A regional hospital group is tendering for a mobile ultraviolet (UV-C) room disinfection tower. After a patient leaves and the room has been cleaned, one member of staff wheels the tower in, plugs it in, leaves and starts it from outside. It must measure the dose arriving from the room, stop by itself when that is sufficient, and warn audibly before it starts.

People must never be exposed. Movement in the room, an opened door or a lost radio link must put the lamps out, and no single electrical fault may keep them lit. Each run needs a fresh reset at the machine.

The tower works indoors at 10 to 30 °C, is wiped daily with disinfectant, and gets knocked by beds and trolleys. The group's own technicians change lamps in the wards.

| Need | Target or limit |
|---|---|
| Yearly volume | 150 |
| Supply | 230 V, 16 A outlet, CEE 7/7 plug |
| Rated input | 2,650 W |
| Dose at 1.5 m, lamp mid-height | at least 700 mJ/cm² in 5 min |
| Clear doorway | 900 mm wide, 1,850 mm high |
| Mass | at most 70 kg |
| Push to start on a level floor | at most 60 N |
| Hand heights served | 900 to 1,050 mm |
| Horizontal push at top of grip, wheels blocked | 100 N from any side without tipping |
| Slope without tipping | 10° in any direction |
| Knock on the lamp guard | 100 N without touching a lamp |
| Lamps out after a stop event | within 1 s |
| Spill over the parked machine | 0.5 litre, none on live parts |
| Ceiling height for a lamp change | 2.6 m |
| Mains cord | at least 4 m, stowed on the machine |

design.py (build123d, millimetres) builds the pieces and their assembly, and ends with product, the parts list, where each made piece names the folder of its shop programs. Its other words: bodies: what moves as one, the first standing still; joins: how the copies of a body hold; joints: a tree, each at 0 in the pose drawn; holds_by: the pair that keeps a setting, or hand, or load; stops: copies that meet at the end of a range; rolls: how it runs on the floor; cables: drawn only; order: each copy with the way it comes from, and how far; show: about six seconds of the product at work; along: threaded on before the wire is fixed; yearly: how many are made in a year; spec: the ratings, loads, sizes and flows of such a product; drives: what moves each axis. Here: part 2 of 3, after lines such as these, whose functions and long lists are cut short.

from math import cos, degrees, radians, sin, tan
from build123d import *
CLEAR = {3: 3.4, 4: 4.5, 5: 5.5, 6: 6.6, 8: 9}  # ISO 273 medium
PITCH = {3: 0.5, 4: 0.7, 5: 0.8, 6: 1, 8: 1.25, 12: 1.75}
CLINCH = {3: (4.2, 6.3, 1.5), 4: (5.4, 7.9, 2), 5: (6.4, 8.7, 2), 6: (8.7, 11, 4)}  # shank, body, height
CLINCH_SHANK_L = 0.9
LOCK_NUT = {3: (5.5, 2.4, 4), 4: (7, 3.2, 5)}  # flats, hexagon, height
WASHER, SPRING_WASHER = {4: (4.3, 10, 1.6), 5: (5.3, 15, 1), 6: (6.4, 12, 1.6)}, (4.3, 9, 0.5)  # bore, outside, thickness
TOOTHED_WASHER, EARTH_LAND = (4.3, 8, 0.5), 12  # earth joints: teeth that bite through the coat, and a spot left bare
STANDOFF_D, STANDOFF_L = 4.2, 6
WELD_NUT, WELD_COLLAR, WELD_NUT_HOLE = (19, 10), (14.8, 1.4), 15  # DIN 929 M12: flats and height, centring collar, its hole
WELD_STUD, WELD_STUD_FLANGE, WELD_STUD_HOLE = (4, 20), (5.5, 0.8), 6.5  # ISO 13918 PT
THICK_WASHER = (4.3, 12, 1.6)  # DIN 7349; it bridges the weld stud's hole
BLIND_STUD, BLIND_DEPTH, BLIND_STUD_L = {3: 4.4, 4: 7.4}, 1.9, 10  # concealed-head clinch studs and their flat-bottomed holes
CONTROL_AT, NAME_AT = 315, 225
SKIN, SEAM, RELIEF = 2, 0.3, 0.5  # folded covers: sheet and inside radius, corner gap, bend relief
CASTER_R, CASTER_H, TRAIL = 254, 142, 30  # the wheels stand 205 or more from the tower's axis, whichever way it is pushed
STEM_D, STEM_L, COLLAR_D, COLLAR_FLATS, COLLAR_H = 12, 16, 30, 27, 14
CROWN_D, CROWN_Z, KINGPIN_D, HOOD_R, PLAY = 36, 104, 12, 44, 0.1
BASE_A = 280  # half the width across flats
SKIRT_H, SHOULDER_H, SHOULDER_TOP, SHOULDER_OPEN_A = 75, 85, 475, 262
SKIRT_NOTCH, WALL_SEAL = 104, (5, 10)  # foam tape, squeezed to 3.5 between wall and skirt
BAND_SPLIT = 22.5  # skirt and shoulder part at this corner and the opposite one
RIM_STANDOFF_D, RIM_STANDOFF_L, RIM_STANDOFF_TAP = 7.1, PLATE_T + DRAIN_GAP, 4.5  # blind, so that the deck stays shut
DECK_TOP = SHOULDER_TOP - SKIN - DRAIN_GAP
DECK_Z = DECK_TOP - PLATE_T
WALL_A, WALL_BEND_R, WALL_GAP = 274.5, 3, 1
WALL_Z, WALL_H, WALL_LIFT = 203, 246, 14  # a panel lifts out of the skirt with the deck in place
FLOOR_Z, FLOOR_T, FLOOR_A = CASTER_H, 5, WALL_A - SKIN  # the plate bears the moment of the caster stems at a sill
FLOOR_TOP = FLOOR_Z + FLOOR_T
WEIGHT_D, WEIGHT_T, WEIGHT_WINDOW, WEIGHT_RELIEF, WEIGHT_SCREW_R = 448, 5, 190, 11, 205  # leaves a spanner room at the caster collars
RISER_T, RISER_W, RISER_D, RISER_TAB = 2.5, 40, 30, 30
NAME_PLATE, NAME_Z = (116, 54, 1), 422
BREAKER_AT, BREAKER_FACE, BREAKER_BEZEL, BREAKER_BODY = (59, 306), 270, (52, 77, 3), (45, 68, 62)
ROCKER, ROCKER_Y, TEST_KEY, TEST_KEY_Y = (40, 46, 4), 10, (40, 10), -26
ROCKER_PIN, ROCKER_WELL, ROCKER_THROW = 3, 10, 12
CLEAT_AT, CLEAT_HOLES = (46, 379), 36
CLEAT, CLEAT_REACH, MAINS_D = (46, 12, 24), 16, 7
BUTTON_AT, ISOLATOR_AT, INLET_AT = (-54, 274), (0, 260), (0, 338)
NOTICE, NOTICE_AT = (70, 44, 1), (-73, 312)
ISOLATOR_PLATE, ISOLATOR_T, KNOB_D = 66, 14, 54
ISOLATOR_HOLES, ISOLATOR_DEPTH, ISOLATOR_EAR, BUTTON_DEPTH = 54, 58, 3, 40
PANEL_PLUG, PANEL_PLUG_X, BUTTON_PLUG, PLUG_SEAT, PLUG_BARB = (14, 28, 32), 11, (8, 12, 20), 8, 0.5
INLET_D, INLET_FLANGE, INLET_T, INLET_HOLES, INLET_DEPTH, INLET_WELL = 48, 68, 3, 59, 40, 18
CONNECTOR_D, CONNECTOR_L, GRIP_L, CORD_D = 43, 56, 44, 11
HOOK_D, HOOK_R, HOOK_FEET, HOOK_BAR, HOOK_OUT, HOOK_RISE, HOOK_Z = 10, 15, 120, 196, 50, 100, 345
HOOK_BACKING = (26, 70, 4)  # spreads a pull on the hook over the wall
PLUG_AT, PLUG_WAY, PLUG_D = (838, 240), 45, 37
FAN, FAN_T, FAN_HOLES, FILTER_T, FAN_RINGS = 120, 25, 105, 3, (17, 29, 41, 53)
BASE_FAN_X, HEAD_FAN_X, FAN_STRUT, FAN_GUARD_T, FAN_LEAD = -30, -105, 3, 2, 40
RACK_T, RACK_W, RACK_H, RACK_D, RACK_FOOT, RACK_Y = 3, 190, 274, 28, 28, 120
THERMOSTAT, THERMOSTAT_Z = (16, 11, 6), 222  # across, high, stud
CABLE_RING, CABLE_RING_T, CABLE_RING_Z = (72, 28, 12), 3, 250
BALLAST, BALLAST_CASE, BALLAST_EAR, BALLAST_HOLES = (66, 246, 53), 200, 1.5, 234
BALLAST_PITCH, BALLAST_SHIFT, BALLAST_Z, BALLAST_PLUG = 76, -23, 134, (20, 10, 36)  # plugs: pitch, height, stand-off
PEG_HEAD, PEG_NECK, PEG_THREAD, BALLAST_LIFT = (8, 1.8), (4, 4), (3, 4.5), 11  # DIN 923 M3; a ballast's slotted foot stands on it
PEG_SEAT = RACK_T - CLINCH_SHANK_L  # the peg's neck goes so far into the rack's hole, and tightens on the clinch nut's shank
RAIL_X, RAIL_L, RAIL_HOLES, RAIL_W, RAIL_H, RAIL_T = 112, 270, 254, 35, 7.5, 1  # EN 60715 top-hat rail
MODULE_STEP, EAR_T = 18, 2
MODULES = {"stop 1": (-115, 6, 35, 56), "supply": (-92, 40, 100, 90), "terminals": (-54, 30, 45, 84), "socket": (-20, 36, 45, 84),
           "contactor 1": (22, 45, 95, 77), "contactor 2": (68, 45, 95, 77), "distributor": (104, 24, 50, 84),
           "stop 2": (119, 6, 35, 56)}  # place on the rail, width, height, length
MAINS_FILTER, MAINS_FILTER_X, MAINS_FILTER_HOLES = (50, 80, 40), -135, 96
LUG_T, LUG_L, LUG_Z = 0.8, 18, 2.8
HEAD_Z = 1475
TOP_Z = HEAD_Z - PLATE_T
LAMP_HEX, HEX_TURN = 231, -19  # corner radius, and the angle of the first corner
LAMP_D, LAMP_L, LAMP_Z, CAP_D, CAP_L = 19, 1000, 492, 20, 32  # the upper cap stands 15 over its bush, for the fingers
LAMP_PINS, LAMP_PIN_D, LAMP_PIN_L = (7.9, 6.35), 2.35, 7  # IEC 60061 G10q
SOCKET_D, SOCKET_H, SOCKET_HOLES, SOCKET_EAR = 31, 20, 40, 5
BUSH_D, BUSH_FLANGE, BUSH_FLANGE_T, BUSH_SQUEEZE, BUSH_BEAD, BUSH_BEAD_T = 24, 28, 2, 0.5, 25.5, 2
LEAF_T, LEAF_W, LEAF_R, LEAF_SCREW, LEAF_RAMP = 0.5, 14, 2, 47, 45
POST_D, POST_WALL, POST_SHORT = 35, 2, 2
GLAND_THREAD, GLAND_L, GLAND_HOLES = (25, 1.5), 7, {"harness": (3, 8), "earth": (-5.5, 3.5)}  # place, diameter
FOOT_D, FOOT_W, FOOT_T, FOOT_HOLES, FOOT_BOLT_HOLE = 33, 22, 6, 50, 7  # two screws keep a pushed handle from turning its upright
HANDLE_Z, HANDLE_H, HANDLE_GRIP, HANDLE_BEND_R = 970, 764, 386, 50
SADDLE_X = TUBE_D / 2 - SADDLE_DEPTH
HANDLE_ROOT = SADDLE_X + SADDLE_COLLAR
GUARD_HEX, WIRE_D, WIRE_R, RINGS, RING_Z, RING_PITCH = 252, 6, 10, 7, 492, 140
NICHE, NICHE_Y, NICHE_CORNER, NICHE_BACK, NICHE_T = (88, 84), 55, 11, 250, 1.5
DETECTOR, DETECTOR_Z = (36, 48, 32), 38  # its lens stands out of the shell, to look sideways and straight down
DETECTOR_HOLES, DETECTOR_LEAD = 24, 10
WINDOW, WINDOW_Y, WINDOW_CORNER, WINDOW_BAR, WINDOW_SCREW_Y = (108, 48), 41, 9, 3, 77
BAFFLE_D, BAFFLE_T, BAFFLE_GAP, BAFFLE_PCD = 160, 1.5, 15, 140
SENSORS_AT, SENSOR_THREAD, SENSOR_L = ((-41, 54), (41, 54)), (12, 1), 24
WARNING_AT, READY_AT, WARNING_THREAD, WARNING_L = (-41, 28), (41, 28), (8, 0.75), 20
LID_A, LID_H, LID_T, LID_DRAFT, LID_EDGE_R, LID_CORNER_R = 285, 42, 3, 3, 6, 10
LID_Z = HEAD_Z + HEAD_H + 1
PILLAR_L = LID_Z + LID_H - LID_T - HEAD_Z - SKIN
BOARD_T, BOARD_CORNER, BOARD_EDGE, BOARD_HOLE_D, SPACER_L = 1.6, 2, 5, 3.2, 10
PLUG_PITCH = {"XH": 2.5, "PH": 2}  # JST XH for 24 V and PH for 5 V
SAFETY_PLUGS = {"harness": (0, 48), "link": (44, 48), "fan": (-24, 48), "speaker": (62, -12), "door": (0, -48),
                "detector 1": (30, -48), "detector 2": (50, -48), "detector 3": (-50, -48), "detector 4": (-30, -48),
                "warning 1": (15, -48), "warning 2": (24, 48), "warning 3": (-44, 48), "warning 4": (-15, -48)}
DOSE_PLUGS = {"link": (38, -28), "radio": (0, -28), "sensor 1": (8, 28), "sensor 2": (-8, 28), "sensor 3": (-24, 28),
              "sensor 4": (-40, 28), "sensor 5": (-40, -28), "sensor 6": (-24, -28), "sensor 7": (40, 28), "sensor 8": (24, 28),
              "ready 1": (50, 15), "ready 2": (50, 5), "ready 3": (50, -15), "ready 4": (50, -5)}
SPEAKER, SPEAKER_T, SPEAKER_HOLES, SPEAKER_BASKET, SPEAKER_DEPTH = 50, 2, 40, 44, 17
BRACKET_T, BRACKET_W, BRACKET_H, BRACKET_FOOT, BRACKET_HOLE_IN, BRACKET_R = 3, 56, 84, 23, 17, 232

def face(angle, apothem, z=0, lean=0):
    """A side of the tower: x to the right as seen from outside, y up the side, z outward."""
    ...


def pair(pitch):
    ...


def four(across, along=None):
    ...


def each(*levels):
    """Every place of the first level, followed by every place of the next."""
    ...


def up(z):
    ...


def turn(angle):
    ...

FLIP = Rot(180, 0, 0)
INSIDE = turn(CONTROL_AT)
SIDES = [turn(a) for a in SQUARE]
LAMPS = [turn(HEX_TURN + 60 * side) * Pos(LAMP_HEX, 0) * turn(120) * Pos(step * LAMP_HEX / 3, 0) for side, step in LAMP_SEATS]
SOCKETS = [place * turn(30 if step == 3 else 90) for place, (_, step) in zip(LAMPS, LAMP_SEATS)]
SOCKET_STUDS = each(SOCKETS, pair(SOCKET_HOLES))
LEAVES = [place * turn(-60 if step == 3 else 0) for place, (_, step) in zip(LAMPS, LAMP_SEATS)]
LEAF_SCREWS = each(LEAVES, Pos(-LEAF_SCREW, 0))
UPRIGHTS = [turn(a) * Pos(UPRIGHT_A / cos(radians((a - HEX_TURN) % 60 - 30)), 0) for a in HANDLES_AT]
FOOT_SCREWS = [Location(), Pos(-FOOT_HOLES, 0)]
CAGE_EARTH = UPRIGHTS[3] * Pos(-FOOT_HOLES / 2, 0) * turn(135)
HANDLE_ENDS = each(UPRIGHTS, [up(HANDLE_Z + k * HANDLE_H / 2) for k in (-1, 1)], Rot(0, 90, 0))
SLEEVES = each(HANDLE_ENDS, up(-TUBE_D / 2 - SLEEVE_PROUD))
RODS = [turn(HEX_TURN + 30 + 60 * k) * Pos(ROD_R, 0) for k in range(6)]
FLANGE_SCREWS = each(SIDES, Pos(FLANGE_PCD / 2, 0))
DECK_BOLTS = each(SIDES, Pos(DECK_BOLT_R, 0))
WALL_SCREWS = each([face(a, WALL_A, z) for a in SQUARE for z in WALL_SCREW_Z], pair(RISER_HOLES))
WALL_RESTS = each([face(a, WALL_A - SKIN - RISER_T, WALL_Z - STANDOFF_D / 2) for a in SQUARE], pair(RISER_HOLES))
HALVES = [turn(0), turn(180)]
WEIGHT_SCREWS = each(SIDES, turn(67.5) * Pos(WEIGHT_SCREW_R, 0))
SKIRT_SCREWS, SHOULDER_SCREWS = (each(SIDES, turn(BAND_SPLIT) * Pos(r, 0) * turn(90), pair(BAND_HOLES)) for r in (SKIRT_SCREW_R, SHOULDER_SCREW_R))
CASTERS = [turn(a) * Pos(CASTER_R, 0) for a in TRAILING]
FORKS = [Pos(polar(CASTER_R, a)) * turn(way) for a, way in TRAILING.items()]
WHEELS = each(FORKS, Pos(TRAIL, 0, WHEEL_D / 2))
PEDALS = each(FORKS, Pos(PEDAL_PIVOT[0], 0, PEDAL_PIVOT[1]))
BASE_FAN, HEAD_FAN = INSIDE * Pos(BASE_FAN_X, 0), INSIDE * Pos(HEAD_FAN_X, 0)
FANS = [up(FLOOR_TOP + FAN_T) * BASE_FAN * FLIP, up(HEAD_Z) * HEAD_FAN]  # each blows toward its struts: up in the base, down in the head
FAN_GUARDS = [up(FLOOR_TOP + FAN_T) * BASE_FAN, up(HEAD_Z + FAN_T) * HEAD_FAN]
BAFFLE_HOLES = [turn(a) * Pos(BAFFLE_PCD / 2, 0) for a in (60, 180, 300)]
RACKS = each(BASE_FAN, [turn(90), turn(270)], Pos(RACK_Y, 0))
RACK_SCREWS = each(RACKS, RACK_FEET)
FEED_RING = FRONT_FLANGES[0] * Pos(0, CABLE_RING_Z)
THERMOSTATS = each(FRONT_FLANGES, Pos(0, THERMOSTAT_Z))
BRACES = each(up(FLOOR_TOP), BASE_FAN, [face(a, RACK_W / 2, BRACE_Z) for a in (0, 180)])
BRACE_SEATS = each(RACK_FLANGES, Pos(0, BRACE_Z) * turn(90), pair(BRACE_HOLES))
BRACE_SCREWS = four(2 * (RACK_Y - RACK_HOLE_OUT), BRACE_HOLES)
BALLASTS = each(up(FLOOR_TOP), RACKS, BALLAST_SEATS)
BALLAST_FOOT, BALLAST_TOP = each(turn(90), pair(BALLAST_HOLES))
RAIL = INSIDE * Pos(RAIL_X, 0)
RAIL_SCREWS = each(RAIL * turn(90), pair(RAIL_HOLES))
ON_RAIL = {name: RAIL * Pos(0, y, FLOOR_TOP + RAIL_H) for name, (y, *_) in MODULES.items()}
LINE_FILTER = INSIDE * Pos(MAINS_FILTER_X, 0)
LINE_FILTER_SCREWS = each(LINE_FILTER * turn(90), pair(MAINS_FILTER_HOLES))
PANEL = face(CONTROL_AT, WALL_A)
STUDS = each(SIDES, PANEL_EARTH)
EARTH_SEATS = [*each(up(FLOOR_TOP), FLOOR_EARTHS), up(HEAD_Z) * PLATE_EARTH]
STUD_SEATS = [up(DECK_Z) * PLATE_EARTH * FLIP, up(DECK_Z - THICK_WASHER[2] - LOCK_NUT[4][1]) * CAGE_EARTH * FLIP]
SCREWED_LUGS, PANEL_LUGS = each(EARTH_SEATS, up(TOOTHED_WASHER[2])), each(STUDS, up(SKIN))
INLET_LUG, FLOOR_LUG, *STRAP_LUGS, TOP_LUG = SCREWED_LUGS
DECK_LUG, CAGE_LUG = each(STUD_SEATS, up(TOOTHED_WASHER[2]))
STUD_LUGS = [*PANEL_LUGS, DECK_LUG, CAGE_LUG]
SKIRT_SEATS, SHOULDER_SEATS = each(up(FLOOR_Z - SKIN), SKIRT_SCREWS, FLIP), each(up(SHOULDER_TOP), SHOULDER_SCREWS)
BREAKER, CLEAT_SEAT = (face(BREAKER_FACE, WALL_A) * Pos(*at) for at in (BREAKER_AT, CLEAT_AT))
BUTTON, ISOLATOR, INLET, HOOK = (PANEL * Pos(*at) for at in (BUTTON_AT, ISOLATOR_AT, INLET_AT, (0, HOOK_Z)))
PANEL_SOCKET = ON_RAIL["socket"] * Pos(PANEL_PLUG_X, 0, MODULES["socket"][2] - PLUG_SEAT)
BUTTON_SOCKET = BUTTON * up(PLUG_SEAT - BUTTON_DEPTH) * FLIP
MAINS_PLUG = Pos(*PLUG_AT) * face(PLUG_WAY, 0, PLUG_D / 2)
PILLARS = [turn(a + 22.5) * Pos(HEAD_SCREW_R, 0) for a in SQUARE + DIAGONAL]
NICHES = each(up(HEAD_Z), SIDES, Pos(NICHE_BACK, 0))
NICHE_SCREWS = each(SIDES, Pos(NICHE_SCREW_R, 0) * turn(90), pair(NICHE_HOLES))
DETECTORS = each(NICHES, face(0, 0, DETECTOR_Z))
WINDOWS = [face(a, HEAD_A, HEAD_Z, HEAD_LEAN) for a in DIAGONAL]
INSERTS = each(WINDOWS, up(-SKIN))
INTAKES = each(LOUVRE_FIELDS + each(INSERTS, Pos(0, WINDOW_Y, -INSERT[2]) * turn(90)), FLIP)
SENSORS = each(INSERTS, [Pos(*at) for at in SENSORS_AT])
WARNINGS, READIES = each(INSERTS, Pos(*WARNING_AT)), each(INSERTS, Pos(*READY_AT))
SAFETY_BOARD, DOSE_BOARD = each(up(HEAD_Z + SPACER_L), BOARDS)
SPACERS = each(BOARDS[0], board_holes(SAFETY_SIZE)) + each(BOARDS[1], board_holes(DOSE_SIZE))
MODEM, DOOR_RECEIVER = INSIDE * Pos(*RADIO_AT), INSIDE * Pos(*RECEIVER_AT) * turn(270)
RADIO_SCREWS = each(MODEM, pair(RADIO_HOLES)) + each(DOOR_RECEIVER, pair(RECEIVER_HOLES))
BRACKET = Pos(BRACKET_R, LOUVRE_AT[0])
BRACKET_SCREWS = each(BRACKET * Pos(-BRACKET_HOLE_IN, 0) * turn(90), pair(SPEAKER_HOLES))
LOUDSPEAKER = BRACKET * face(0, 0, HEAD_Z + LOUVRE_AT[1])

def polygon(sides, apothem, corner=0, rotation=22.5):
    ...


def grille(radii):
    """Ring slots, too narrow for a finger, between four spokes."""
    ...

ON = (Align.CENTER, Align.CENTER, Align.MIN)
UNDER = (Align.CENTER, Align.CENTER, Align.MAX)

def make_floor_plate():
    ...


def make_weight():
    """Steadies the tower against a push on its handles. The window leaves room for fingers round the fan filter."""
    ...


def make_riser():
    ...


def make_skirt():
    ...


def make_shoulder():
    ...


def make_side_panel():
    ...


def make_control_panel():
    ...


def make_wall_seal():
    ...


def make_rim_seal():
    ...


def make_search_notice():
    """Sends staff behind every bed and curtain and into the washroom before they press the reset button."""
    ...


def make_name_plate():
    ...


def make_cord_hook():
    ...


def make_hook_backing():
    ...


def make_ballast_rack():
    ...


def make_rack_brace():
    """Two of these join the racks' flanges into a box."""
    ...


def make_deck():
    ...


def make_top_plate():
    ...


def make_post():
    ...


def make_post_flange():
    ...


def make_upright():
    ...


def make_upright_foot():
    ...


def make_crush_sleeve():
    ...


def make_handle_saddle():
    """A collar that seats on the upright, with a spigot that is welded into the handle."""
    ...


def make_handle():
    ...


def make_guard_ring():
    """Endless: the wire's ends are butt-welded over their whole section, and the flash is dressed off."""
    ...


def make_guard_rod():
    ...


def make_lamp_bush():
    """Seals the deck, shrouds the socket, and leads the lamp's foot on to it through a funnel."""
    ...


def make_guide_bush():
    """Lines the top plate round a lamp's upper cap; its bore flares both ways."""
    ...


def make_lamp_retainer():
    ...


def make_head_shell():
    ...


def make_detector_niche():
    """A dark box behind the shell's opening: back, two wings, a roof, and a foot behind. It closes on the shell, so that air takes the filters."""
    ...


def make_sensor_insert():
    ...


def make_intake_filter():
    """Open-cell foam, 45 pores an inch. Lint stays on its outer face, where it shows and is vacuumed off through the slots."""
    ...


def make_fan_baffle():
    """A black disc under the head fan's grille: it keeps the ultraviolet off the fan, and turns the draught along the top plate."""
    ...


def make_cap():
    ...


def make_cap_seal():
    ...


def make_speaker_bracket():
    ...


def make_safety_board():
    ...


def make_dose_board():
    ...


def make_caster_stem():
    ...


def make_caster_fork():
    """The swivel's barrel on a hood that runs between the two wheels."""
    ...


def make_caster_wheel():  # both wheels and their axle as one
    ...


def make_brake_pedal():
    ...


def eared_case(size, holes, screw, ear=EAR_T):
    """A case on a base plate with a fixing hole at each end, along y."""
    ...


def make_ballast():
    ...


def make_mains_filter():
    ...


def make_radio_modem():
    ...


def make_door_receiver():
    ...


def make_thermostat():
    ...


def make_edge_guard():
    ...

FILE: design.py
def make_plug(size):
    """One corner is cut off as a key, and a barb latches it in its socket."""
    with BuildPart() as plug:
        Box(*size, align=ON)
        chamfer(plug.edges().filter_by(Axis.Z)[0], size[0] / 4)
        with BuildSketch(Plane.XZ):
            with Locations((size[0] / 2, PLUG_SEAT / 2)):
                Polygon((0, -1), (PLUG_BARB, 1), (0, 1.5), align=None)
        extrude(amount=size[1] / 6, both=True)
    return plug.part


def make_din_rail():
    with BuildPart() as rail:
        with BuildSketch(Plane.XZ):
            Polygon((0, 0), (13.5, 0), (13.5, RAIL_H - RAIL_T), (RAIL_W / 2, RAIL_H - RAIL_T), (RAIL_W / 2, RAIL_H), (12.5, RAIL_H), (12.5, RAIL_T), (0, RAIL_T), align=None)
            mirror(about=Plane.YZ)
        extrude(amount=RAIL_L / 2, both=True)
        with Locations(*each(turn(90), pair(RAIL_HOLES))):
            Hole(CLEAR[4] / 2)
    return rail.part


def make_rail_module(kind):
    """Switchgear that clips on the rail, with its terminals on two shoulders."""
    (_, width, height, length), edge = MODULES[kind], RAIL_W / 2
    with BuildPart() as module:
        with BuildSketch(Plane.XZ):
            Polygon((0, 0), (edge, 0), (edge, -RAIL_T), (edge - 0.6, -RAIL_T), (edge + 1, -5), (edge + 3, -5), (edge + 3, 0), (length / 2, 0),
                    (length / 2, height - MODULE_STEP), (22.5, height - MODULE_STEP), (22.5, height), (0, height), align=None)
            mirror(about=Plane.YZ)
        extrude(amount=width / 2, both=True)
    return module.part


def make_panel_socket():
    with BuildPart() as socket:
        add(make_rail_module("socket"))
        with Locations(ON_RAIL["socket"].inverse() * PANEL_SOCKET):
            add(make_plug(PANEL_PLUG), mode=Mode.SUBTRACT)
    return socket.part


def make_fan_frame():
    with BuildPart() as frame:
        with BuildSketch():
            RectangleRounded(FAN, FAN, 6)
            Circle(FAN / 2 - 2, mode=Mode.SUBTRACT)
        extrude(amount=FAN_T)
        with BuildSketch():
            Circle(21)
            for angle in (45, 135):
                Rectangle(FAN, 5, rotation=angle)
        extrude(amount=FAN_STRUT)
        Cylinder((8 - PLAY) / 2, FAN_T - 1, align=ON)
        with Locations(up(FAN_T - 1)):
            Cylinder(6, 2 - PLAY, align=UNDER)
        with Locations(*four(FAN_HOLES)):
            Hole(CLEAR[4] / 2)
    return frame.part


def make_fan_impeller():
    hub = FAN_T - FAN_STRUT - 3
    with BuildPart() as impeller:
        Cylinder(21, hub, align=ON)
        with Locations(up(hub / 2)):
            with PolarLocations(36, 7):
                Box(39, 24, 1.2, rotation=(40, 0, 0))
        Hole(8 / 2)
    return impeller.part


def make_fan_filter():
    with BuildPart() as screen:
        with BuildSketch():
            RectangleRounded(FAN, FAN, 6)
            with GridLocations(12, 0, 8, 1):
                Rectangle(10.5, FAN - 10, mode=Mode.SUBTRACT)  # the mesh between the ribs is left out
        extrude(amount=FILTER_T)
        with Locations(*four(FAN_HOLES)):
            Hole(CLEAR[4] / 2)
    return screen.part


def make_fan_guard():
    with BuildPart() as guard:
        with BuildSketch():
            RectangleRounded(FAN, FAN, 6)
            add(grille(range(24, 57, 8)), mode=Mode.SUBTRACT)
        extrude(amount=FAN_GUARD_T)
        with Locations(*four(FAN_HOLES)):
            Hole(CLEAR[4] / 2)
    return guard.part


def make_cable_ring():
    (reach, width, band), t = CABLE_RING, CABLE_RING_T
    with BuildPart() as ring:
        with BuildSketch(Plane.XZ):
            with Locations((0, reach / 2)):
                RectangleRounded(width, reach, 2 * t)
                RectangleRounded(width - 2 * t, reach - 2 * t, t, mode=Mode.SUBTRACT)
        extrude(amount=band / 2, both=True)
        Hole(CLEAR[4] / 2)
    return ring.part


def make_cable_gland():
    with BuildPart() as gland:
        extrude(polygon(6, 29 / 2, rotation=0), 5)
        Cylinder(14, 27, align=ON)
        fillet(gland.edges().sort_by(Axis.Z)[-1], 4)
        Cylinder(GLAND_THREAD[0] / 2, GLAND_L, align=UNDER)
        for y, d in GLAND_HOLES.values():
            with Locations((0, y)):
                Hole(d / 2)
    return gland.part


def make_earth_stud():
    with BuildPart() as stud:
        Cylinder(4 / 2, 12, align=ON)
    return stud.part


def make_earth_lug():
    with BuildPart() as lug:
        Cylinder(4.5, LUG_T, align=ON)
        Box(LUG_L, 4, LUG_T, align=(Align.MIN, Align.CENTER, Align.MIN))
        with Locations(Pos(LUG_L, 0, LUG_Z) * Rot(0, 90, 0)):
            Cylinder(2.6, 9, align=UNDER)
        Hole(4.3 / 2)
    return lug.part


def make_isolator_switch():
    with BuildPart() as switch:
        add(eared_case((50, 40, ISOLATOR_DEPTH), ISOLATOR_HOLES, 4, ISOLATOR_EAR), rotation=(0, 0, 90))
        Cylinder(8 / 2, 20, align=ON, mode=Mode.SUBTRACT)
    return switch.part


def make_isolator_plate():
    with BuildPart() as plate:
        with BuildSketch():
            RectangleRounded(ISOLATOR_PLATE, ISOLATOR_PLATE, 6)
        extrude(amount=ISOLATOR_T - 4)
        fillet(plate.faces().sort_by(Axis.Z)[-1].edges(), 1.5)
        Cylinder(KNOB_D / 2 + 3, ISOLATOR_T + 6, align=ON)
        with Locations(up(ISOLATOR_T)):
            Cylinder(KNOB_D / 2 + 0.5, 6, align=ON, mode=Mode.SUBTRACT)
        with Locations(FLIP):
            CounterBoreHole(8 / 2, 9, 4)
        with Locations(*pair(ISOLATOR_HOLES)):
            Cylinder(4 / 2, 8, align=ON, mode=Mode.SUBTRACT)
    return plate.part


def make_isolator_knob():
    with BuildPart() as knob:
        Cylinder(KNOB_D / 2, 12, align=ON)
        with BuildSketch():
            SlotOverall(KNOB_D - 2, 14, rotation=90)
        extrude(amount=28)
        fillet(knob.faces().sort_by(Axis.Z)[-1].edges(), 3)
        Cylinder((8 - PLAY) / 2, ISOLATOR_T + 20, align=UNDER)
        with Locations(up(4 - ISOLATOR_T - PLAY)):
            Cylinder(8, 2, align=UNDER)
    return knob.part


def make_reset_button():
    with BuildPart() as button:
        Cylinder(26 / 2, 2, align=ON)
        Cylinder(19 / 2, 4, align=ON)
        fillet(button.edges().sort_by(Axis.Z)[-1], 1)
        Cylinder(22 / 2, BUTTON_DEPTH, align=UNDER)
        with Locations(BUTTON.inverse() * BUTTON_SOCKET):
            add(make_plug(BUTTON_PLUG), mode=Mode.SUBTRACT)
    return button.part


def make_circuit_breaker():
    with BuildPart() as breaker:
        with BuildSketch():
            RectangleRounded(*BREAKER_BEZEL[:2], 2)
        extrude(amount=BREAKER_BEZEL[2])
        Box(*BREAKER_BODY, align=UNDER)
        with Locations((0, ROCKER_Y, BREAKER_BEZEL[2])):
            Box(ROCKER[0] + 0.5, ROCKER[1] + 1.5, ROCKER_WELL, align=UNDER, mode=Mode.SUBTRACT)
        with Locations(Pos(0, ROCKER_Y) * Rot(0, 90, 0)):
            Cylinder((ROCKER_PIN - PLAY) / 2, ROCKER[0] + 1)
        with BuildSketch(Plane.XY.offset(BREAKER_BEZEL[2])):
            with Locations((0, TEST_KEY_Y)):
                Rectangle(TEST_KEY[0] + 2, TEST_KEY[1] + 2)
                Rectangle(*TEST_KEY, mode=Mode.SUBTRACT)
        extrude(amount=-2, mode=Mode.SUBTRACT)
    return breaker.part


def make_breaker_rocker():
    with BuildPart() as rocker:
        with BuildSketch(Plane.YZ):
            RectangleRounded(*ROCKER[1:], 1)
            Circle(ROCKER_PIN)
            Circle(ROCKER_PIN / 2, mode=Mode.SUBTRACT)
        extrude(amount=ROCKER[0] / 2, both=True)
    return rocker.part


def make_breaker_clamp():
    with BuildPart() as clamp:
        with BuildSketch():
            RectangleRounded(*BREAKER_BEZEL[:2], 2)
            Rectangle(*BREAKER_BODY[:2], mode=Mode.SUBTRACT)
        extrude(amount=-8)
    return clamp.part


def make_cable_cleat():
    with BuildPart() as cleat:
        Box(*CLEAT, align=ON)
        fillet(cleat.edges().filter_by(Axis.Y).group_by(Axis.Z)[-1], 8)
        with Locations(up(CLEAT_REACH) * Rot(90, 0, 0)):
            Hole(MAINS_D / 2)
        with Locations(*pair(CLEAT_HOLES)):
            Cylinder(4 / 2, 8, align=ON, mode=Mode.SUBTRACT)
    return cleat.part


def make_mains_inlet():
    with BuildPart() as inlet:
        Cylinder(INLET_FLANGE / 2, INLET_T, align=ON)
        Cylinder(INLET_D / 2, INLET_DEPTH, align=UNDER)
        with Locations(up(-INLET_WELL)):
            Cylinder(CONNECTOR_D / 2 + 0.3, INLET_DEPTH, align=ON, mode=Mode.SUBTRACT)
            with PolarLocations(11, 3):
                Cylinder(2.5, 16, align=ON)
        with Locations(*pair(INLET_HOLES)):
            Hole(CLEAR[3] / 2)
    return inlet.part


def make_cord_connector():
    with BuildPart() as connector:
        Cylinder(CONNECTOR_D / 2, INLET_WELL + CONNECTOR_L, align=ON)
        chamfer(connector.edges().filter_by(GeomType.CIRCLE), 1)
        with PolarLocations(11, 3):
            Cylinder(2.5, 18, align=ON, mode=Mode.SUBTRACT)
    return connector.part


def make_cord_grip():
    with BuildPart() as grip:
        with BuildSketch(Plane.XZ) as profile:
            Polygon((0, 0), (19, 0), (19, 22), (CORD_D / 2 + 4, 34), (CORD_D / 2 + 2, GRIP_L), (0, GRIP_L), align=None)
            fillet(profile.vertices().sort_by(Axis.Y)[2:4], 6)
        revolve(axis=Axis.Z)
    return grip.part


def make_mains_plug():  # CEE 7/7
    with BuildPart() as plug:
        Cone(CORD_D / 2 + 2, PLUG_D / 2, 30, align=ON)
        with Locations(up(30)):
            Cylinder(PLUG_D / 2, 18, align=ON)
            with Locations(*pair(19)):
                Cylinder(4.8 / 2, 18 + 19, align=ON)
    return plug.part


def make_uv_lamp():
    with BuildPart() as lamp:
        Cylinder(LAMP_D / 2, LAMP_L, align=ON)
        with Locations(up(0), up(LAMP_L - CAP_L)):
            Cylinder(CAP_D / 2, CAP_L, align=ON)
        rims = lamp.edges().filter_by(GeomType.CIRCLE).sort_by(Axis.Z)
        chamfer([rims[0], rims[-1]], 1)
        with Locations(*four(*LAMP_PINS)):
            Cylinder(LAMP_PIN_D / 2, LAMP_PIN_L, align=UNDER)
    return lamp.part


def make_lamp_socket():
    with BuildPart() as socket:
        with BuildSketch():
            SlotOverall(SOCKET_HOLES + 9, 12)
        extrude(amount=-SOCKET_EAR)
        Cylinder(SOCKET_D / 2, SOCKET_H, align=UNDER)
        Hole(BUSH_BEAD / 2 + 0.75, BUSH_BEAD_T + 0.5)
        with Locations(up(LAMP_Z - DECK_Z)):
            Cylinder(CAP_D / 2, LAMP_Z - DECK_Z + SOCKET_EAR, align=UNDER)
        chamfer(socket.edges().sort_by(Axis.Z)[-1], 1)
        with Locations(*each(up(LAMP_Z - DECK_Z), four(*LAMP_PINS))):
            CounterSinkHole(LAMP_PIN_D / 2, LAMP_PIN_D, LAMP_PIN_L + 1, 90)
        with Locations(*pair(SOCKET_HOLES)):
            Hole(CLEAR[3] / 2)
    return socket.part


def make_motion_detector():
    w, h, d = DETECTOR
    with BuildPart() as detector:
        Box(w, h, d, align=ON)
        fillet(detector.edges().filter_by(Axis.Y).group_by(Axis.Z)[-1], 4)
        with BuildSketch(Plane.XZ):
            with Locations((0, d - 4)):
                Ellipse(w / 2 - 1, 8)  # Fresnel lens
        extrude(amount=h / 2 - 2)
        with Locations(*each(Pos(0, h / 4, d), pair(14))):
            Box(5, 10, 2, mode=Mode.SUBTRACT)
        with Locations(*pair(DETECTOR_HOLES)):
            Cylinder(3 / 2, 8, align=ON, mode=Mode.SUBTRACT)
    return detector.part


def make_uv_sensor():
    with BuildPart() as sensor:
        extrude(polygon(6, 7, rotation=0), 3)
        Cylinder(SENSOR_THREAD[0] / 2, SENSOR_L, align=UNDER)
        with Locations(up(3)):
            Hole(8 / 2, 3)  # hood over the quartz window
    return sensor.part


def make_warning_led():
    with BuildPart() as led:
        Cylinder(5.5, 4, align=ON)
        fillet(led.edges().sort_by(Axis.Z)[-1], 3)
        Cylinder(WARNING_THREAD[0] / 2, WARNING_L, align=UNDER)
    return led.part


def make_speaker():
    with BuildPart() as speaker:
        with BuildSketch():
            RectangleRounded(SPEAKER, SPEAKER, 5)
        extrude(amount=SPEAKER_T)
        Cone(12, SPEAKER_BASKET / 2, 9, align=UNDER)
        Cylinder(12, SPEAKER_DEPTH, align=UNDER)
        with Locations(up(SPEAKER_T)):
            Cone(6, SPEAKER_BASKET / 2 - 2, 7, align=UNDER, mode=Mode.SUBTRACT)
        with Locations(*four(SPEAKER_HOLES)):
            Hole(CLEAR[3] / 2)
    return speaker.part


# ---- Bought: fasteners
HEADS = {"ISO7380": {3: (5.7, 1.65, 2), 4: (7.6, 2.2, 2.5), 6: (10.5, 3.3, 4), 8: (14, 4.4, 5)},
         "ISO4762": {3: (5.5, 3, 2.5), 4: (7, 4, 3), 5: (8.5, 5, 4), 6: (10, 6, 5)}}  # across, high, key


def make_screw(standard, d, length):
    across, high, key = HEADS[standard][d]
    with BuildPart() as screw:
        Cylinder(across / 2, high, align=ON)
        fillet(screw.edges().sort_by(Axis.Z)[-1], high * (0.85 if standard == "ISO7380" else 0.1))
        Cylinder(d / 2, length, align=UNDER)
        chamfer(screw.edges().sort_by(Axis.Z)[0], PITCH[d] / 2)
        extrude(up(high) * polygon(6, key / 2), -0.6 * high, mode=Mode.SUBTRACT)
    return screw.part


def make_hexagon(flats, height, bore=0, deep=None, stud=None):
    """A nut or a spacer."""
    with BuildPart() as hexagon:
        extrude(polygon(6, flats / 2, rotation=0), height)
        if bore:
            with Locations(up(height)):
                Hole(bore / 2, deep)
        if stud:
            Cylinder(stud[0] / 2, stud[1], align=UNDER)
    return hexagon.part


def make_lock_nut(d):
    flats, hexagon, high = LOCK_NUT[d]
    with BuildPart() as nut:
        extrude(polygon(6, flats / 2, rotation=0), hexagon)
        Cylinder(0.45 * flats, high, align=ON)
        Hole(d / 2)
    return nut.part


def make_washer(bore, outside, thickness):
    with BuildPart() as washer:
        Cylinder(outside / 2, thickness, align=ON)
        Hole(bore / 2)
    return washer.part


def make_weld_nut():  # as welded, with its three projections sunk into the plate
    with BuildPart() as nut:
        add(make_hexagon(*WELD_NUT, stud=WELD_COLLAR))
        Hole(STEM_D / 2)
    return nut.part


def make_stud(shank, head):
    """Each (across, long); the shank points up from the head's face."""
    with BuildPart() as stud:
        Cylinder(shank[0] / 2, shank[1], align=ON)
        chamfer(stud.edges().sort_by(Axis.Z)[-1], PITCH[shank[0]] / 2)
        Cylinder(head[0] / 2, head[1], align=UNDER)
    return stud.part


def make_blind_stud(d):  # without the knurl and groove that lock it in the plate
    return make_stud((d, BLIND_STUD_L), (BLIND_STUD[d], BLIND_DEPTH))


def make_rim_standoff():  # without the sunk hexagon and groove that lock it in the plate
    with BuildPart() as standoff:
        Cylinder(RIM_STANDOFF_D / 2, RIM_STANDOFF_L, align=UNDER)
        Hole(4 / 2, RIM_STANDOFF_TAP)
    return standoff.part


def make_ballast_peg():
    with BuildPart() as peg:
        add(make_stud(PEG_THREAD, PEG_NECK), rotation=(180, 0, 0))
        with Locations(up(PEG_NECK[1] + PEG_HEAD[1])):
            Cylinder(PEG_HEAD[0] / 2, PEG_HEAD[1], align=UNDER)
            Box(PEG_HEAD[0], 0.8, PEG_HEAD[1], mode=Mode.SUBTRACT)
    return peg.part


def make_clinch_nut(d):
    shank, body, high = CLINCH[d]
    with BuildPart() as nut:
        Cylinder(body / 2, high, align=ON)
        Cylinder(shank / 2, CLINCH_SHANK_L, align=UNDER)
        Hole(d / 2)
    return nut.part


def copies(piece, *levels):
    return [place * piece for place in each(*levels)]


if __name__ == "__main__":
    ends = [up(DECK_TOP), up(TOP_Z) * FLIP]
    outer_ends = [up(DECK_Z) * FLIP, up(HEAD_Z)]
    assembly = Compound(children=[
        up(FLOOR_Z) * make_floor_plate(),  # Floor plate-1
        *copies(make_weld_nut(), up(FLOOR_TOP), CASTERS, turn(90)),  # Caster nut
        *copies(make_riser(), SIDES, Pos(WALL_A - SKIN, 0, FLOOR_TOP)),  # Riser
        *copies(make_washer(3, STANDOFF_D, STANDOFF_L), WALL_RESTS),  # Wall rest
        *copies(make_clinch_nut(6), up(DECK_Z - RISER_T), DECK_BOLTS, FLIP),  # Deck clinch nut
        *copies(make_clinch_nut(4), WALL_SCREWS, up(-SKIN - RISER_T) * FLIP),  # Wall clinch nut
        *copies(make_skirt(), up(FLOOR_Z - SKIN), HALVES),  # Skirt
        *copies(make_washer(*TOOTHED_WASHER), SKIRT_SEATS + SHOULDER_SEATS),  # Cover washer
        *copies(make_screw("ISO7380", 4, 8), SKIRT_SEATS, up(TOOTHED_WASHER[2])),  # Skirt screw
        up(FLOOR_Z) * make_weight(),  # Weight-1
        *copies(make_screw("ISO7380", 4, 10), up(FLOOR_Z - WEIGHT_T), WEIGHT_SCREWS, FLIP),  # Weight screw
        *copies(make_caster_stem(), up(CASTER_H), CASTERS),  # Caster stem
        *copies(make_caster_fork(), FORKS),  # Caster fork
        *copies(make_caster_wheel(), WHEELS),  # Caster wheel
        *copies(make_brake_pedal(), PEDALS),  # Brake pedal
        up(FLOOR_Z - FILTER_T) * BASE_FAN * make_fan_filter(),  # Fan filter-1
        *copies(make_fan_frame(), FANS),  # Fan frame
        *copies(make_fan_impeller(), FANS, up(FAN_STRUT)),  # Fan impeller
        *copies(make_fan_guard(), FAN_GUARDS),  # Fan guard
        *copies(make_screw("ISO4762", 4, 35), FAN_GUARDS, up(FAN_GUARD_T), four(FAN_HOLES)),  # Fan screw
        up(FLOOR_TOP) * RAIL * make_din_rail(),  # DIN rail-1
        ON_RAIL["supply"] * make_rail_module("supply"),  # Power supply-1
        ON_RAIL["terminals"] * make_rail_module("terminals"),  # Control terminals-1
        ON_RAIL["socket"] * make_panel_socket(),  # Panel socket-1
        PANEL_SOCKET * make_plug(PANEL_PLUG),  # Panel plug-1
        *copies(make_rail_module("contactor 1"), [ON_RAIL["contactor 1"], ON_RAIL["contactor 2"]]),  # Contactor
        ON_RAIL["distributor"] * make_rail_module("distributor"),  # Distribution block-1
        *copies(make_rail_module("stop 1"), [ON_RAIL["stop 1"], ON_RAIL["stop 2"]]),  # Rail stop
        up(FLOOR_TOP) * LINE_FILTER * make_mains_filter(),  # Mains filter-1
        *copies(make_screw("ISO4762", 4, 6), each(up(FLOOR_TOP + RAIL_T), RAIL_SCREWS) + each(up(FLOOR_TOP + EAR_T), LINE_FILTER_SCREWS)),  # Floor screw

        *copies(make_washer(*TOOTHED_WASHER), EARTH_SEATS + STUD_SEATS),  # Lug washer
        *copies(make_earth_lug(), SCREWED_LUGS + STUD_LUGS),  # Earth lug
        *copies(make_washer(*SPRING_WASHER), SCREWED_LUGS, up(LUG_T)),  # Earth washer
        *copies(make_screw("ISO4762", 4, 8), SCREWED_LUGS, up(LUG_T + SPRING_WASHER[2])),  # Earth screw
        *copies(make_earth_stud(), STUDS),  # Earth stud
        STUD_SEATS[0] * make_blind_stud(4),  # Deck earth stud-1
        up(DECK_TOP - WELD_STUD_FLANGE[1]) * CAGE_EARTH * FLIP * make_stud(WELD_STUD, WELD_STUD_FLANGE),  # Cage earth stud-1
        up(DECK_Z) * CAGE_EARTH * FLIP * make_washer(*THICK_WASHER),  # Cage earth washer-1
        up(DECK_Z - THICK_WASHER[2]) * CAGE_EARTH * FLIP * make_hexagon(*LOCK_NUT[4][:2], 4),  # Cage earth nut-1
        *copies(make_lock_nut(4), STUD_LUGS, up(LUG_T)),  # Earth nut
        *copies(make_ballast_rack(), up(FLOOR_TOP), RACKS),  # Ballast rack
        *copies(make_clinch_nut(5), up(FLOOR_TOP + RACK_T), RACK_SCREWS),  # Rack clinch nut
        *copies(make_screw("ISO4762", 5, 12), up(FLOOR_Z), RACK_SCREWS, FLIP),  # Rack screw
        *copies(make_clinch_nut(4), each(up(FLOOR_TOP), RACKS, BRACE_SEATS) + THERMOSTATS, up(-RACK_T) * FLIP),  # Flange clinch nut
        *copies(make_rack_brace(), BRACES),  # Rack brace
        *copies(make_screw("ISO4762", 4, 10), BRACES, up(RACK_T), BRACE_SCREWS),  # Brace screw
        *copies(make_thermostat(), THERMOSTATS),  # Thermostat
        *copies(make_edge_guard(), RACKS, Pos(-RACK_T / 2, 0, FLOOR_TOP + RACK_H)),  # Edge guard
        FEED_RING * make_cable_ring(),  # Cable ring-1
        FEED_RING * up(CABLE_RING_T) * make_screw("ISO4762", 4, 12),  # Ring screw-1
        FEED_RING * up(-RACK_T) * FLIP * make_lock_nut(4),  # Ring nut-1
        *copies(make_ballast(), BALLASTS),  # Lamp ballast
        *copies(make_screw("ISO4762", 4, 8), BALLASTS, BALLAST_TOP, up(BALLAST_EAR)),  # Ballast screw
        *copies(make_clinch_nut(4), BALLASTS, BALLAST_TOP, up(-RACK_T) * FLIP),  # Ballast nut
        *copies(make_ballast_peg(), BALLASTS, BALLAST_FOOT, up(-PEG_SEAT)),  # Ballast peg
        *copies(make_clinch_nut(3), BALLASTS, BALLAST_FOOT, up(-RACK_T) * FLIP),  # Peg clinch nut
        up(WALL_Z) * make_control_panel(),  # Control panel-1
        *copies(make_side_panel(), up(WALL_Z), SIDES[1:]),  # Side panel
        *copies(make_wall_seal(), up(FLOOR_Z - SKIN + SKIRT_H - WALL_SEAL[1] - 0.5), SIDES),  # Wall seal
        *copies(make_screw("ISO7380", 4, 8), WALL_SCREWS),  # Wall screw
        ISOLATOR * up(-SKIN) * FLIP * make_isolator_switch(),  # Isolator switch-1
        ISOLATOR * make_isolator_plate(),  # Isolator plate-1
        ISOLATOR * up(ISOLATOR_T) * make_isolator_knob(),  # Isolator knob-1
        *copies(make_screw("ISO4762", 4, 12), ISOLATOR, pair(ISOLATOR_HOLES), up(-SKIN - ISOLATOR_EAR) * FLIP),  # Isolator screw
        BUTTON * make_reset_button(),  # Reset button-1
        BUTTON * up(-SKIN) * FLIP * make_hexagon(26, 4, 22),  # Button nut-1
        BUTTON_SOCKET * make_plug(BUTTON_PLUG),  # Button plug-1
        PANEL * Pos(*NOTICE_AT) * make_search_notice(),  # Search notice-1
        BREAKER * make_circuit_breaker(),  # Circuit breaker-1
        BREAKER * Pos(0, ROCKER_Y) * make_breaker_rocker(),  # Breaker rocker-1
        BREAKER * up(-SKIN) * make_breaker_clamp(),  # Breaker clamp-1
        CLEAT_SEAT * up(-SKIN) * FLIP * make_cable_cleat(),  # Cable cleat-1
        *copies(make_screw("ISO7380", 4, 8), CLEAT_SEAT, pair(CLEAT_HOLES)),  # Cleat screw
        INLET * make_mains_inlet(),  # Mains inlet-1
        *copies(make_clinch_nut(3), INLET, pair(INLET_HOLES), up(-SKIN) * FLIP),  # Inlet clinch nut
        *copies(make_screw("ISO7380", 3, 8), INLET, pair(INLET_HOLES), up(INLET_T)),  # Inlet screw
        INLET * up(-INLET_WELL) * make_cord_connector(),  # Cord connector-1
        INLET * up(CONNECTOR_L) * make_cord_grip(),  # Cord grip-1
        MAINS_PLUG * make_mains_plug(),  # Mains plug-1
        *copies(make_washer(*WASHER[5]), HOOK, pair(HOOK_FEET)),  # Hook washer
        HOOK * up(WASHER[5][2]) * make_cord_hook(),  # Cord hook-1
        *copies(make_hook_backing(), HOOK, pair(HOOK_FEET), up(-SKIN) * FLIP),  # Hook backing
        *copies(make_screw("ISO4762", 5, 16), HOOK, pair(HOOK_FEET), up(-SKIN - HOOK_BACKING[2]) * FLIP),  # Hook screw
        *copies(make_shoulder(), up(SHOULDER_TOP), HALVES, turn(2 * BAND_SPLIT + 180) * FLIP),  # Shoulder
        *copies(make_screw("ISO7380", 4, 6), SHOULDER_SEATS, up(TOOTHED_WASHER[2])),  # Shoulder screw
        face(NAME_AT, BASE_A, NAME_Z) * make_name_plate(),  # Name plate-1
        up(DECK_Z) * make_deck(),  # Deck-1
        *copies(make_rim_standoff(), up(DECK_Z + RIM_STANDOFF_L), SHOULDER_SCREWS),  # Rim standoff
        up(DECK_TOP) * make_rim_seal(),  # Rim seal-1
        *copies(make_washer(*WASHER[6]), up(DECK_TOP), DECK_BOLTS),  # Deck washer
        *copies(make_screw("ISO7380", 6, 16), up(DECK_TOP + WASHER[6][2]), DECK_BOLTS),  # Deck screw
        *copies(make_lamp_socket(), up(DECK_Z), SOCKETS),  # Lamp socket
        *copies(make_blind_stud(3), up(DECK_Z), SOCKET_STUDS, FLIP),  # Socket stud
        *copies(make_lock_nut(3), up(DECK_Z - SOCKET_EAR), SOCKET_STUDS, FLIP),  # Socket nut
        *copies(make_lamp_bush(), up(DECK_TOP), LAMPS),  # Lamp bush
        *copies(make_guide_bush(), each(up(HEAD_Z), LAMPS) + outer_ends[:1]),  # Guide bush
        up(DECK_TOP + POST_SHORT) * make_post(),  # Post-1
        *copies(make_post_flange(), ends),  # Post flange
        *copies(make_screw("ISO4762", 5, 12), outer_ends, FLANGE_SCREWS),  # Flange screw
        *copies(make_upright(), up(DECK_TOP + FOOT_T), UPRIGHTS),  # Upright
        *copies(make_upright_foot(), UPRIGHTS, ends),  # Upright foot
        *copies(make_crush_sleeve(), SLEEVES),  # Crush sleeve
        *copies(make_screw("ISO4762", 6, 12), UPRIGHTS, FOOT_SCREWS, outer_ends),  # Upright screw
        *copies(make_handle(), UPRIGHTS, Pos(HANDLE_ROOT, 0, HANDLE_Z)),  # Handle
        *copies(make_handle_saddle(), HANDLE_ENDS, up(SADDLE_X)),  # Handle saddle
        *copies(make_screw("ISO7380", 8, 40), SLEEVES, FLIP),  # Handle screw
        *copies(make_guard_rod(), up(DECK_Z), RODS),  # Guard rod
        *copies(make_guard_ring(), [up(RING_Z + k * RING_PITCH) for k in range(RINGS)], turn(HEX_TURN + 90)),  # Guard ring
        *copies(make_uv_lamp(), up(LAMP_Z), SOCKETS),  # UV lamp
        up(TOP_Z) * make_top_plate(),  # Top plate-1
        *copies(make_hexagon(5.5, BAFFLE_GAP, 3, 6, (3, 5)), up(TOP_Z), HEAD_FAN, BAFFLE_HOLES, FLIP),  # Baffle spacer
        up(TOP_Z - BAFFLE_GAP - BAFFLE_T) * HEAD_FAN * make_fan_baffle(),  # Fan baffle-1
        *copies(make_screw("ISO4762", 3, 6), up(TOP_Z - BAFFLE_GAP - BAFFLE_T), HEAD_FAN, BAFFLE_HOLES, FLIP),  # Baffle screw
        up(HEAD_Z) * INSIDE * make_cable_gland(),  # Cable gland-1
        *copies(make_lamp_retainer(), up(HEAD_Z), LEAVES),  # Lamp retainer
        *copies(make_screw("ISO7380", 3, 5), up(HEAD_Z + LEAF_T), LEAF_SCREWS),  # Retainer screw
        up(HEAD_Z) * make_head_shell(),  # Head shell-1
        *copies(make_hexagon(8, PILLAR_L, 4, 10, (4, 7)), up(HEAD_Z + SKIN), PILLARS),  # Cap pillar
        *copies(make_detector_niche(), NICHES),  # Detector niche
        *copies(make_motion_detector(), DETECTORS),  # Motion detector
        *copies(make_screw("ISO4762", 3, 6), DETECTORS, pair(DETECTOR_HOLES), up(-NICHE_T) * FLIP),  # Detector screw
        *copies(make_screw("ISO4762", 3, 6), up(HEAD_Z + NICHE_T), NICHE_SCREWS),  # Niche screw
        *copies(make_sensor_insert(), INSERTS),  # Sensor insert
        *copies(make_screw("ISO7380", 4, 6), WINDOWS, Pos(0, WINDOW_SCREW_Y)),  # Insert screw
        *copies(make_intake_filter(), INTAKES),  # Intake filter
        *copies(make_uv_sensor(), SENSORS),  # UV sensor
        *copies(make_warning_led(), WARNINGS),  # Warning LED
        *copies(make_warning_led(), READIES),  # Ready LED
        *copies(make_hexagon(5.5, SPACER_L, 3, 6, (3, 5)), up(HEAD_Z), SPACERS),  # Board spacer
        SAFETY_BOARD * make_safety_board(),  # Safety board-1
        DOSE_BOARD * make_dose_board(),  # Dose board-1
        *copies(make_screw("ISO4762", 3, 6), up(HEAD_Z + SPACER_L + BOARD_T), SPACERS),  # Board screw
        up(HEAD_Z) * MODEM * make_radio_modem(),  # Radio modem-1
        up(HEAD_Z) * DOOR_RECEIVER * make_door_receiver(),  # Door receiver-1
        *copies(make_screw("ISO4762", 3, 8), each(up(HEAD_Z + EAR_T), RADIO_SCREWS) + each(up(HEAD_Z + BRACKET_T), BRACKET_SCREWS)),  # Head screw
        up(HEAD_Z) * BRACKET * make_speaker_bracket(),  # Speaker bracket-1
        LOUDSPEAKER * make_speaker(),  # Speaker-1
        *copies(make_screw("ISO4762", 3, 6), LOUDSPEAKER, up(SPEAKER_T), four(SPEAKER_HOLES)),  # Speaker screw
        up(LID_Z) * INSIDE * make_cap(),  # Cap-1
        up(LID_Z) * make_cap_seal(),  # Cap seal-1
        *copies(make_washer(*WASHER[4]), up(LID_Z + LID_H), PILLARS),  # Cap washer
        *copies(make_screw("ISO7380", 4, 10), up(LID_Z + LID_H + WASHER[4][2]), PILLARS),  # Cap screw
    ])


# ---- Wiring
def at(place, x=0, y=0, z=0):
    return (place * Pos(x, y, z)).position


def way(place, x=0, y=0, z=1):
    return at(place, x, y, z) - at(place)


def level(point, z):
    return Vector(point.X, point.Y, z)


def cable(d, colour, *points, bend=4):
    """Straight runs between the points, bent at so many diameters' radius."""
    runs = [(b - a).normalized() for a, b in zip(points, points[1:])]
    through = [["tower", points[0], runs[0]]]
    for corner, before, after in zip(points[1:], runs, runs[1:]):
        tangent = bend * d * tan(radians(before.get_angle(after)) / 2)
        through += [["tower", corner - before * tangent, before], ["tower", corner + after * tangent, after]]
    return {"d": d, "finish": colour + " rubber", "through": through + [["tower", points[-1], runs[-1]]]}


def wires(*points, apart=4, board=SAFETY_BOARD, series="XH", colours=("red", "black")):
    """Single wires side by side, from a part's tags to its plug, pin 1 first."""
    pin = way(board, -PLUG_PITCH[series] / 2, 0, 0)
    tag = (points[1] - points[0]).cross(Vector(0, 0, 1)).normalized() * apart / 2
    return [cable(1.8, colour, *(p + tag * k for p in points[:-2]), *(p + pin * k for p in points[-2:])) for colour, k in zip(colours, range(len(colours) - 1, -len(colours), -2))]


def fan_leads(fan, b, z):
    start = at(fan, FAN / 2, 0, FAN_T / 2) + way(INSIDE, 0, -FAN_LEAD, 0)
    knee = start + way(fan, 12, 0, 0)
    return wires(start, knee, level(knee, z), level(b, z), b, apart=2.5, colours=("red", "black", "yellow"))  # the third is the tacho's


def led_leads(led, b, z, board):
    return wires(at(led, z=-WARNING_L), at(led, z=-WARNING_L - 25), level(b, z), b, board=board)


def thermostat_leads(thermostat, y):
    start, knee = at(thermostat, z=THERMOSTAT[1]), at(thermostat, z=THERMOSTAT[1] + 10)
    end = at(ON_RAIL["terminals"], 4, y, MODULES["terminals"][2])
    return wires(start, knee, level(end, knee.Z), end)


def inside(points):
    return [at(INSIDE, *p) for p in points]


def arch(d, colour, a, b, z):
    return cable(d, colour, a, level(a, z), level(b, z), b)


def loom(d, colour, a, points, b):
    """Up from a terminal, along the points, and down on to another."""
    return cable(d, colour, a, level(a, points[0].Z), *points, level(b, points[-1].Z), b, bend=3)


def drop(d, colour, place, out, b, by=()):
    """Out of the back of a part, across by any given points, and down on to a terminal."""
    knee = at(place, z=-out)
    return cable(d, colour, at(place), knee, *(level(p, knee.Z) for p in (*by, b)), b)


def terminal(kind, side, y=0):
    """side 1: the row of terminals toward the control panel; -1: the row behind."""
    return at(ON_RAIL[kind], side * (MODULES[kind][3] / 2 - 10), y, MODULES[kind][2] - MODULE_STEP)


def ballast_plug(ballast, k):
    return at(ballast, k * BALLAST_PLUG[0], BALLAST_CASE / 2 + BALLAST_PLUG[1], BALLAST_PLUG[2])


def safety(name):
    return at(SAFETY_BOARD, *SAFETY_PLUGS[name], BOARD_T)


def dose(name):
    return at(DOSE_BOARD, *DOSE_PLUGS[name], BOARD_T)


def lug(place, out=0):
    return at(place, LUG_L + out, 0, LUG_Z)


def bearing(point):
    return way(INSIDE, 1, 0, 0).get_signed_angle(level(point - at(BASE_FAN), 0)) % 360


def lamp_leads():
    plugs = sorted((ballast_plug(b, k) for b in BALLASTS for k in (-1, 1)), key=bearing)
    sockets = sorted((at(s, z=DECK_Z - SOCKET_H) for s in SOCKETS), key=bearing)
    leads = []
    for socket, plug in zip(sockets, plugs):
        slant = max(0, 45 - level(socket - plug, 0).length)  # a short lead slopes, to ease its bends
        leads.append(cable(6, "white", socket, level(socket, LAMP_LEAD_Z), level(plug, LAMP_LEAD_Z - slant), plug, bend=3))
    return leads


def ballast_feeds():
    z, feeds = LAMP_LEAD_Z + 6, []
    for n, ballast in enumerate(BALLASTS):
        start = at(ON_RAIL["distributor"], 10 * (n % 4) - 15, 10 * (n // 4) - 5, MODULES["distributor"][2])
        feeds.append(arch(6, "grey", start, ballast_plug(ballast, 0), z + 6 * (n % 4)))
    return feeds


ISOLATOR_BACK, INLET_BACK = ISOLATOR * up(-SKIN - ISOLATOR_DEPTH), INLET * up(-INLET_DEPTH)
FILTER_IN, FILTER_OUT = (at(LINE_FILTER, 0, y, FLOOR_TOP + MAINS_FILTER[2]) for y in (-25, 25))
LOOM_Z, LAMP_LEAD_Z, POST_FOOT_Z, POST_HEAD_Z = 290, 426, 375, HEAD_Z + 75
HARNESS, POST_EARTH = (at(INSIDE, 0, y) for y, _ in GLAND_HOLES.values())
BREAKER_IN = at(BREAKER, 0, -BREAKER_BODY[1] / 2, -40)
BREAKER_OUT = level(at(CLEAT_SEAT, z=-SKIN - CLEAT_REACH), BREAKER_AT[1] + BREAKER_BODY[1] / 2)
PANEL_LEAD = at(PANEL_SOCKET, z=PANEL_PLUG[2])
# Three leads join the control panel to the chassis. Their loops let it come 250 out; two then unplug, and the earth is the longest.
MAINS_LOOP = inside([(185, -95, 414), (185, -95, 300), (185, -35, 300), (185, -35, 400)])
BUTTON_LOOP = inside([(204, -54, 165), (172, -72, 165), (172, -72, 285)])
EARTH_LOOP = inside([(205, 45, 332), (205, 45, 170), (175, 60, 170), (175, 60, 360)])
FILTER_FEED = inside([(50, -4, 212), (-100, -4, 212)])  # low and central, out of the inner ballasts' way
FILTER_RETURN = inside([(-100, 4, 212), (15, 4, 212), (55, 4, 262)])
DETOURS = {2: [at(SAFETY_BOARD, 72, -15)]}  # detector 2's lead passes beside the relays
CORD = [(338, -280, 300), (398, -190, 197), (447, -78, 100), (500, 15, 32), (565, 58, 6), (685, 118, 6)]

# Supply rails
#   230 V 11.5 A: plug, cord (3 x 2.5 mm2), connector, inlet, isolator, 16 A breaker in the control panel, panel plug, filter,
#                 contactors 1 and 2 in series, distribution block, eight ballasts (1.4 A each). No core is under 1.5 mm2, so the breaker guards all.
#   Lamps 1.8 A:  a four-core lead from each ballast output to its socket.
#   24 V 2.5 A:   power supply (fed ahead of the contactors), control terminals, base fan, harness up the post, safety board.
#   5 V 0.5 A:    a converter on each board; the dose board takes its 24 V by the link cable.
#   Earth:        from the inlet to the lugs of floor plate and control panel; from the floor plate to each side panel and to the terminals;
#                 from these to deck, top plate and the stud that is welded to the cage; the handles are clamped to the cage on bare steel.
#                 Each lug has a bare land, and a stud or a toothed washer. Skirt and shoulder halves are bonded by four toothed washers each
#                 and screws in bare threads, the head shell by eight bare lands on the top plate.
# Each motion detector and the door receiver has two contacts, one for each stop channel, on a six-core lead.
# Stop, channel 1: the first contacts lie in series with the coil of a self-holding, force-guided stop relay,
#               which feeds both contactor coils (0.2 A each) through the two rack thermostats. No program can hold it in.
# Stop, channel 2: the controller reads each second contact on an input of its own and opens each coil's return; if it hangs, a watchdog drops the relay.
# Tests:        the two channels have feeds of their own, broken in turn for 0.3 ms ten times a second, which shows a core shorted to 24 V or to the
#               other channel. No start unless all ten contacts have opened since the last run; a pair that disagrees ends the run.
# Restart:      only the reset button pulls in the reset relay, which holds through the mirror contacts and the stop relay's break contact.
#               The controller's start passes through it and drops it: one press, one start.
# Safety board: coils, mirror contacts, reset button and the base fan's tacho by the harness; detectors, door receiver, four warning LEDs,
#               speaker and head fan on plugs. A stopped fan, or 55 C at its thermistor, ends the run.
# Dose board:   eight UV sensors, four ready LEDs and the radio modem; it also counts the lamps' hours.
# The handset and the door's transmitter are radio accessories that stay outside the room. An open door, the handset's stop key
# or half a second of radio silence opens both contacts of the door receiver. The isolator, the breaker or either contactor cuts all lamps.
CABLES = [
    {"d": CORD_D, "finish": "black rubber", "through": [["tower", at(INLET, z=CONNECTOR_L + GRIP_L), way(INLET)], *(["tower", p] for p in CORD), ["tower", at(MAINS_PLUG), way(MAINS_PLUG)]]},
    cable(MAINS_D, "brown", at(INLET_BACK, 0, 6), at(INLET_BACK, 0, 6, -56), at(ISOLATOR_BACK, 10, -8, -36), at(ISOLATOR_BACK, 10, -8)),
    cable(MAINS_D, "brown", at(ISOLATOR_BACK, -14, 12), at(ISOLATOR_BACK, -14, 12, -30), level(at(ISOLATOR_BACK, -14, 12, -30), WALL_Z), level(BREAKER_IN, WALL_Z), BREAKER_IN),
    cable(MAINS_D, "brown", BREAKER_OUT, level(BREAKER_OUT, MAINS_LOOP[0].Z), *MAINS_LOOP, level(PANEL_LEAD, MAINS_LOOP[-1].Z), PANEL_LEAD),
    loom(MAINS_D, "brown", terminal("socket", -1), FILTER_FEED, FILTER_IN),
    loom(MAINS_D, "brown", FILTER_OUT, FILTER_RETURN, terminal("contactor 1", -1, 8)),
    arch(MAINS_D, "brown", terminal("contactor 1", 1, -8), terminal("contactor 2", 1, 8), LOOM_Z - 25),
    arch(MAINS_D, "brown", terminal("contactor 2", -1, 8), terminal("distributor", 1), LOOM_Z - 15),
    arch(5, "brown", terminal("contactor 1", -1, -2), terminal("supply", -1), LOOM_Z),
    arch(4, "red", terminal("supply", 1, -10), terminal("terminals", 1, -10), LOOM_Z - 25),
    arch(5, "blue", terminal("terminals", -1, 10), terminal("contactor 1", -1, -14), LOOM_Z - 35),
    arch(5, "blue", terminal("terminals", -1, 2), terminal("contactor 2", -1, -14), LOOM_Z + 10),
    *fan_leads(FANS[0], terminal("terminals", -1, -8), LOOM_Z - 85),
    cable(4, "blue", at(BUTTON_SOCKET, z=BUTTON_PLUG[2]), level(BUTTON_LOOP[0], BUTTON_AT[1]), *BUTTON_LOOP, level(terminal("terminals", 1), BUTTON_LOOP[-1].Z), terminal("terminals", 1)),
    *(wire for thermostat, y in zip(THERMOSTATS, (8, -8)) for wire in thermostat_leads(thermostat, y)),
    cable(3.5, "green", at(INLET_BACK, 12, -6), at(INLET_BACK, 12, -6, -30), *EARTH_LOOP, level(lug(INLET_LUG, 20), EARTH_LOOP[-1].Z), lug(INLET_LUG, 20), lug(INLET_LUG)),
    cable(3.5, "green", at(INLET_BACK, -12, 6), at(INLET_BACK, -12, 6, -28), at(PANEL_LUGS[0], LUG_L + 20, 0, 65), lug(PANEL_LUGS[0], 20), lug(PANEL_LUGS[0])),
    *(cable(3.5, "green", lug(low), lug(low, 20), level(lug(low, 20), WALL_Z), at(high, 150, 0, 60), lug(high, 40), lug(high)) for low, high in zip(STRAP_LUGS, PANEL_LUGS[1:])),
    cable(3.5, "green", lug(FLOOR_LUG), lug(FLOOR_LUG, 20), *(level(p, LOOM_Z - 65) for p in (lug(FLOOR_LUG, 20), terminal("terminals", -1, -3))), terminal("terminals", -1, -3)),
    cable(3.5, "green", *(level(at(ON_RAIL["terminals"], 16, -8), z) for z in (FLOOR_TOP + RAIL_H + MODULES["terminals"][2], POST_FOOT_Z)), level(lug(DECK_LUG, 18), 440), lug(DECK_LUG, 18), lug(DECK_LUG)),
    cable(3.5, "green", terminal("terminals", 1, 10), level(terminal("terminals", 1, 10), LOOM_Z + 20), level(lug(CAGE_LUG, 18), POST_FOOT_Z), lug(CAGE_LUG, 18), lug(CAGE_LUG)),
    cable(3.5, "green", *(level(at(ON_RAIL["terminals"], 16, 8), z) for z in (FLOOR_TOP + RAIL_H + MODULES["terminals"][2], POST_FOOT_Z + 12)),
          level(POST_EARTH, POST_FOOT_Z + 12), level(POST_EARTH, POST_HEAD_Z), level(lug(TOP_LUG, 18), POST_HEAD_Z), lug(TOP_LUG, 18), lug(TOP_LUG)),
    cable(8, "grey", *(level(at(ON_RAIL["terminals"], -8), z) for z in (FLOOR_TOP + RAIL_H + MODULES["terminals"][2], POST_FOOT_Z)),
          level(HARNESS, POST_FOOT_Z), level(HARNESS, POST_HEAD_Z), level(safety("harness"), POST_HEAD_Z), safety("harness"), bend=3.5),
    *ballast_feeds(),
    *lamp_leads(),
    *(drop(4.5, "grey", place, 60, safety(f"detector {n}"), DETOURS.get(n, ())) for n, place in enumerate(DETECTORS, 1)),
    *(wire for n, led in enumerate(WARNINGS) for wire in led_leads(led, safety(f"warning {n + 1}"), HEAD_Z + 62, SAFETY_BOARD)),
    *(wire for n, led in enumerate(READIES) for wire in led_leads(led, dose(f"ready {n + 1}"), HEAD_Z + 90, DOSE_BOARD)),
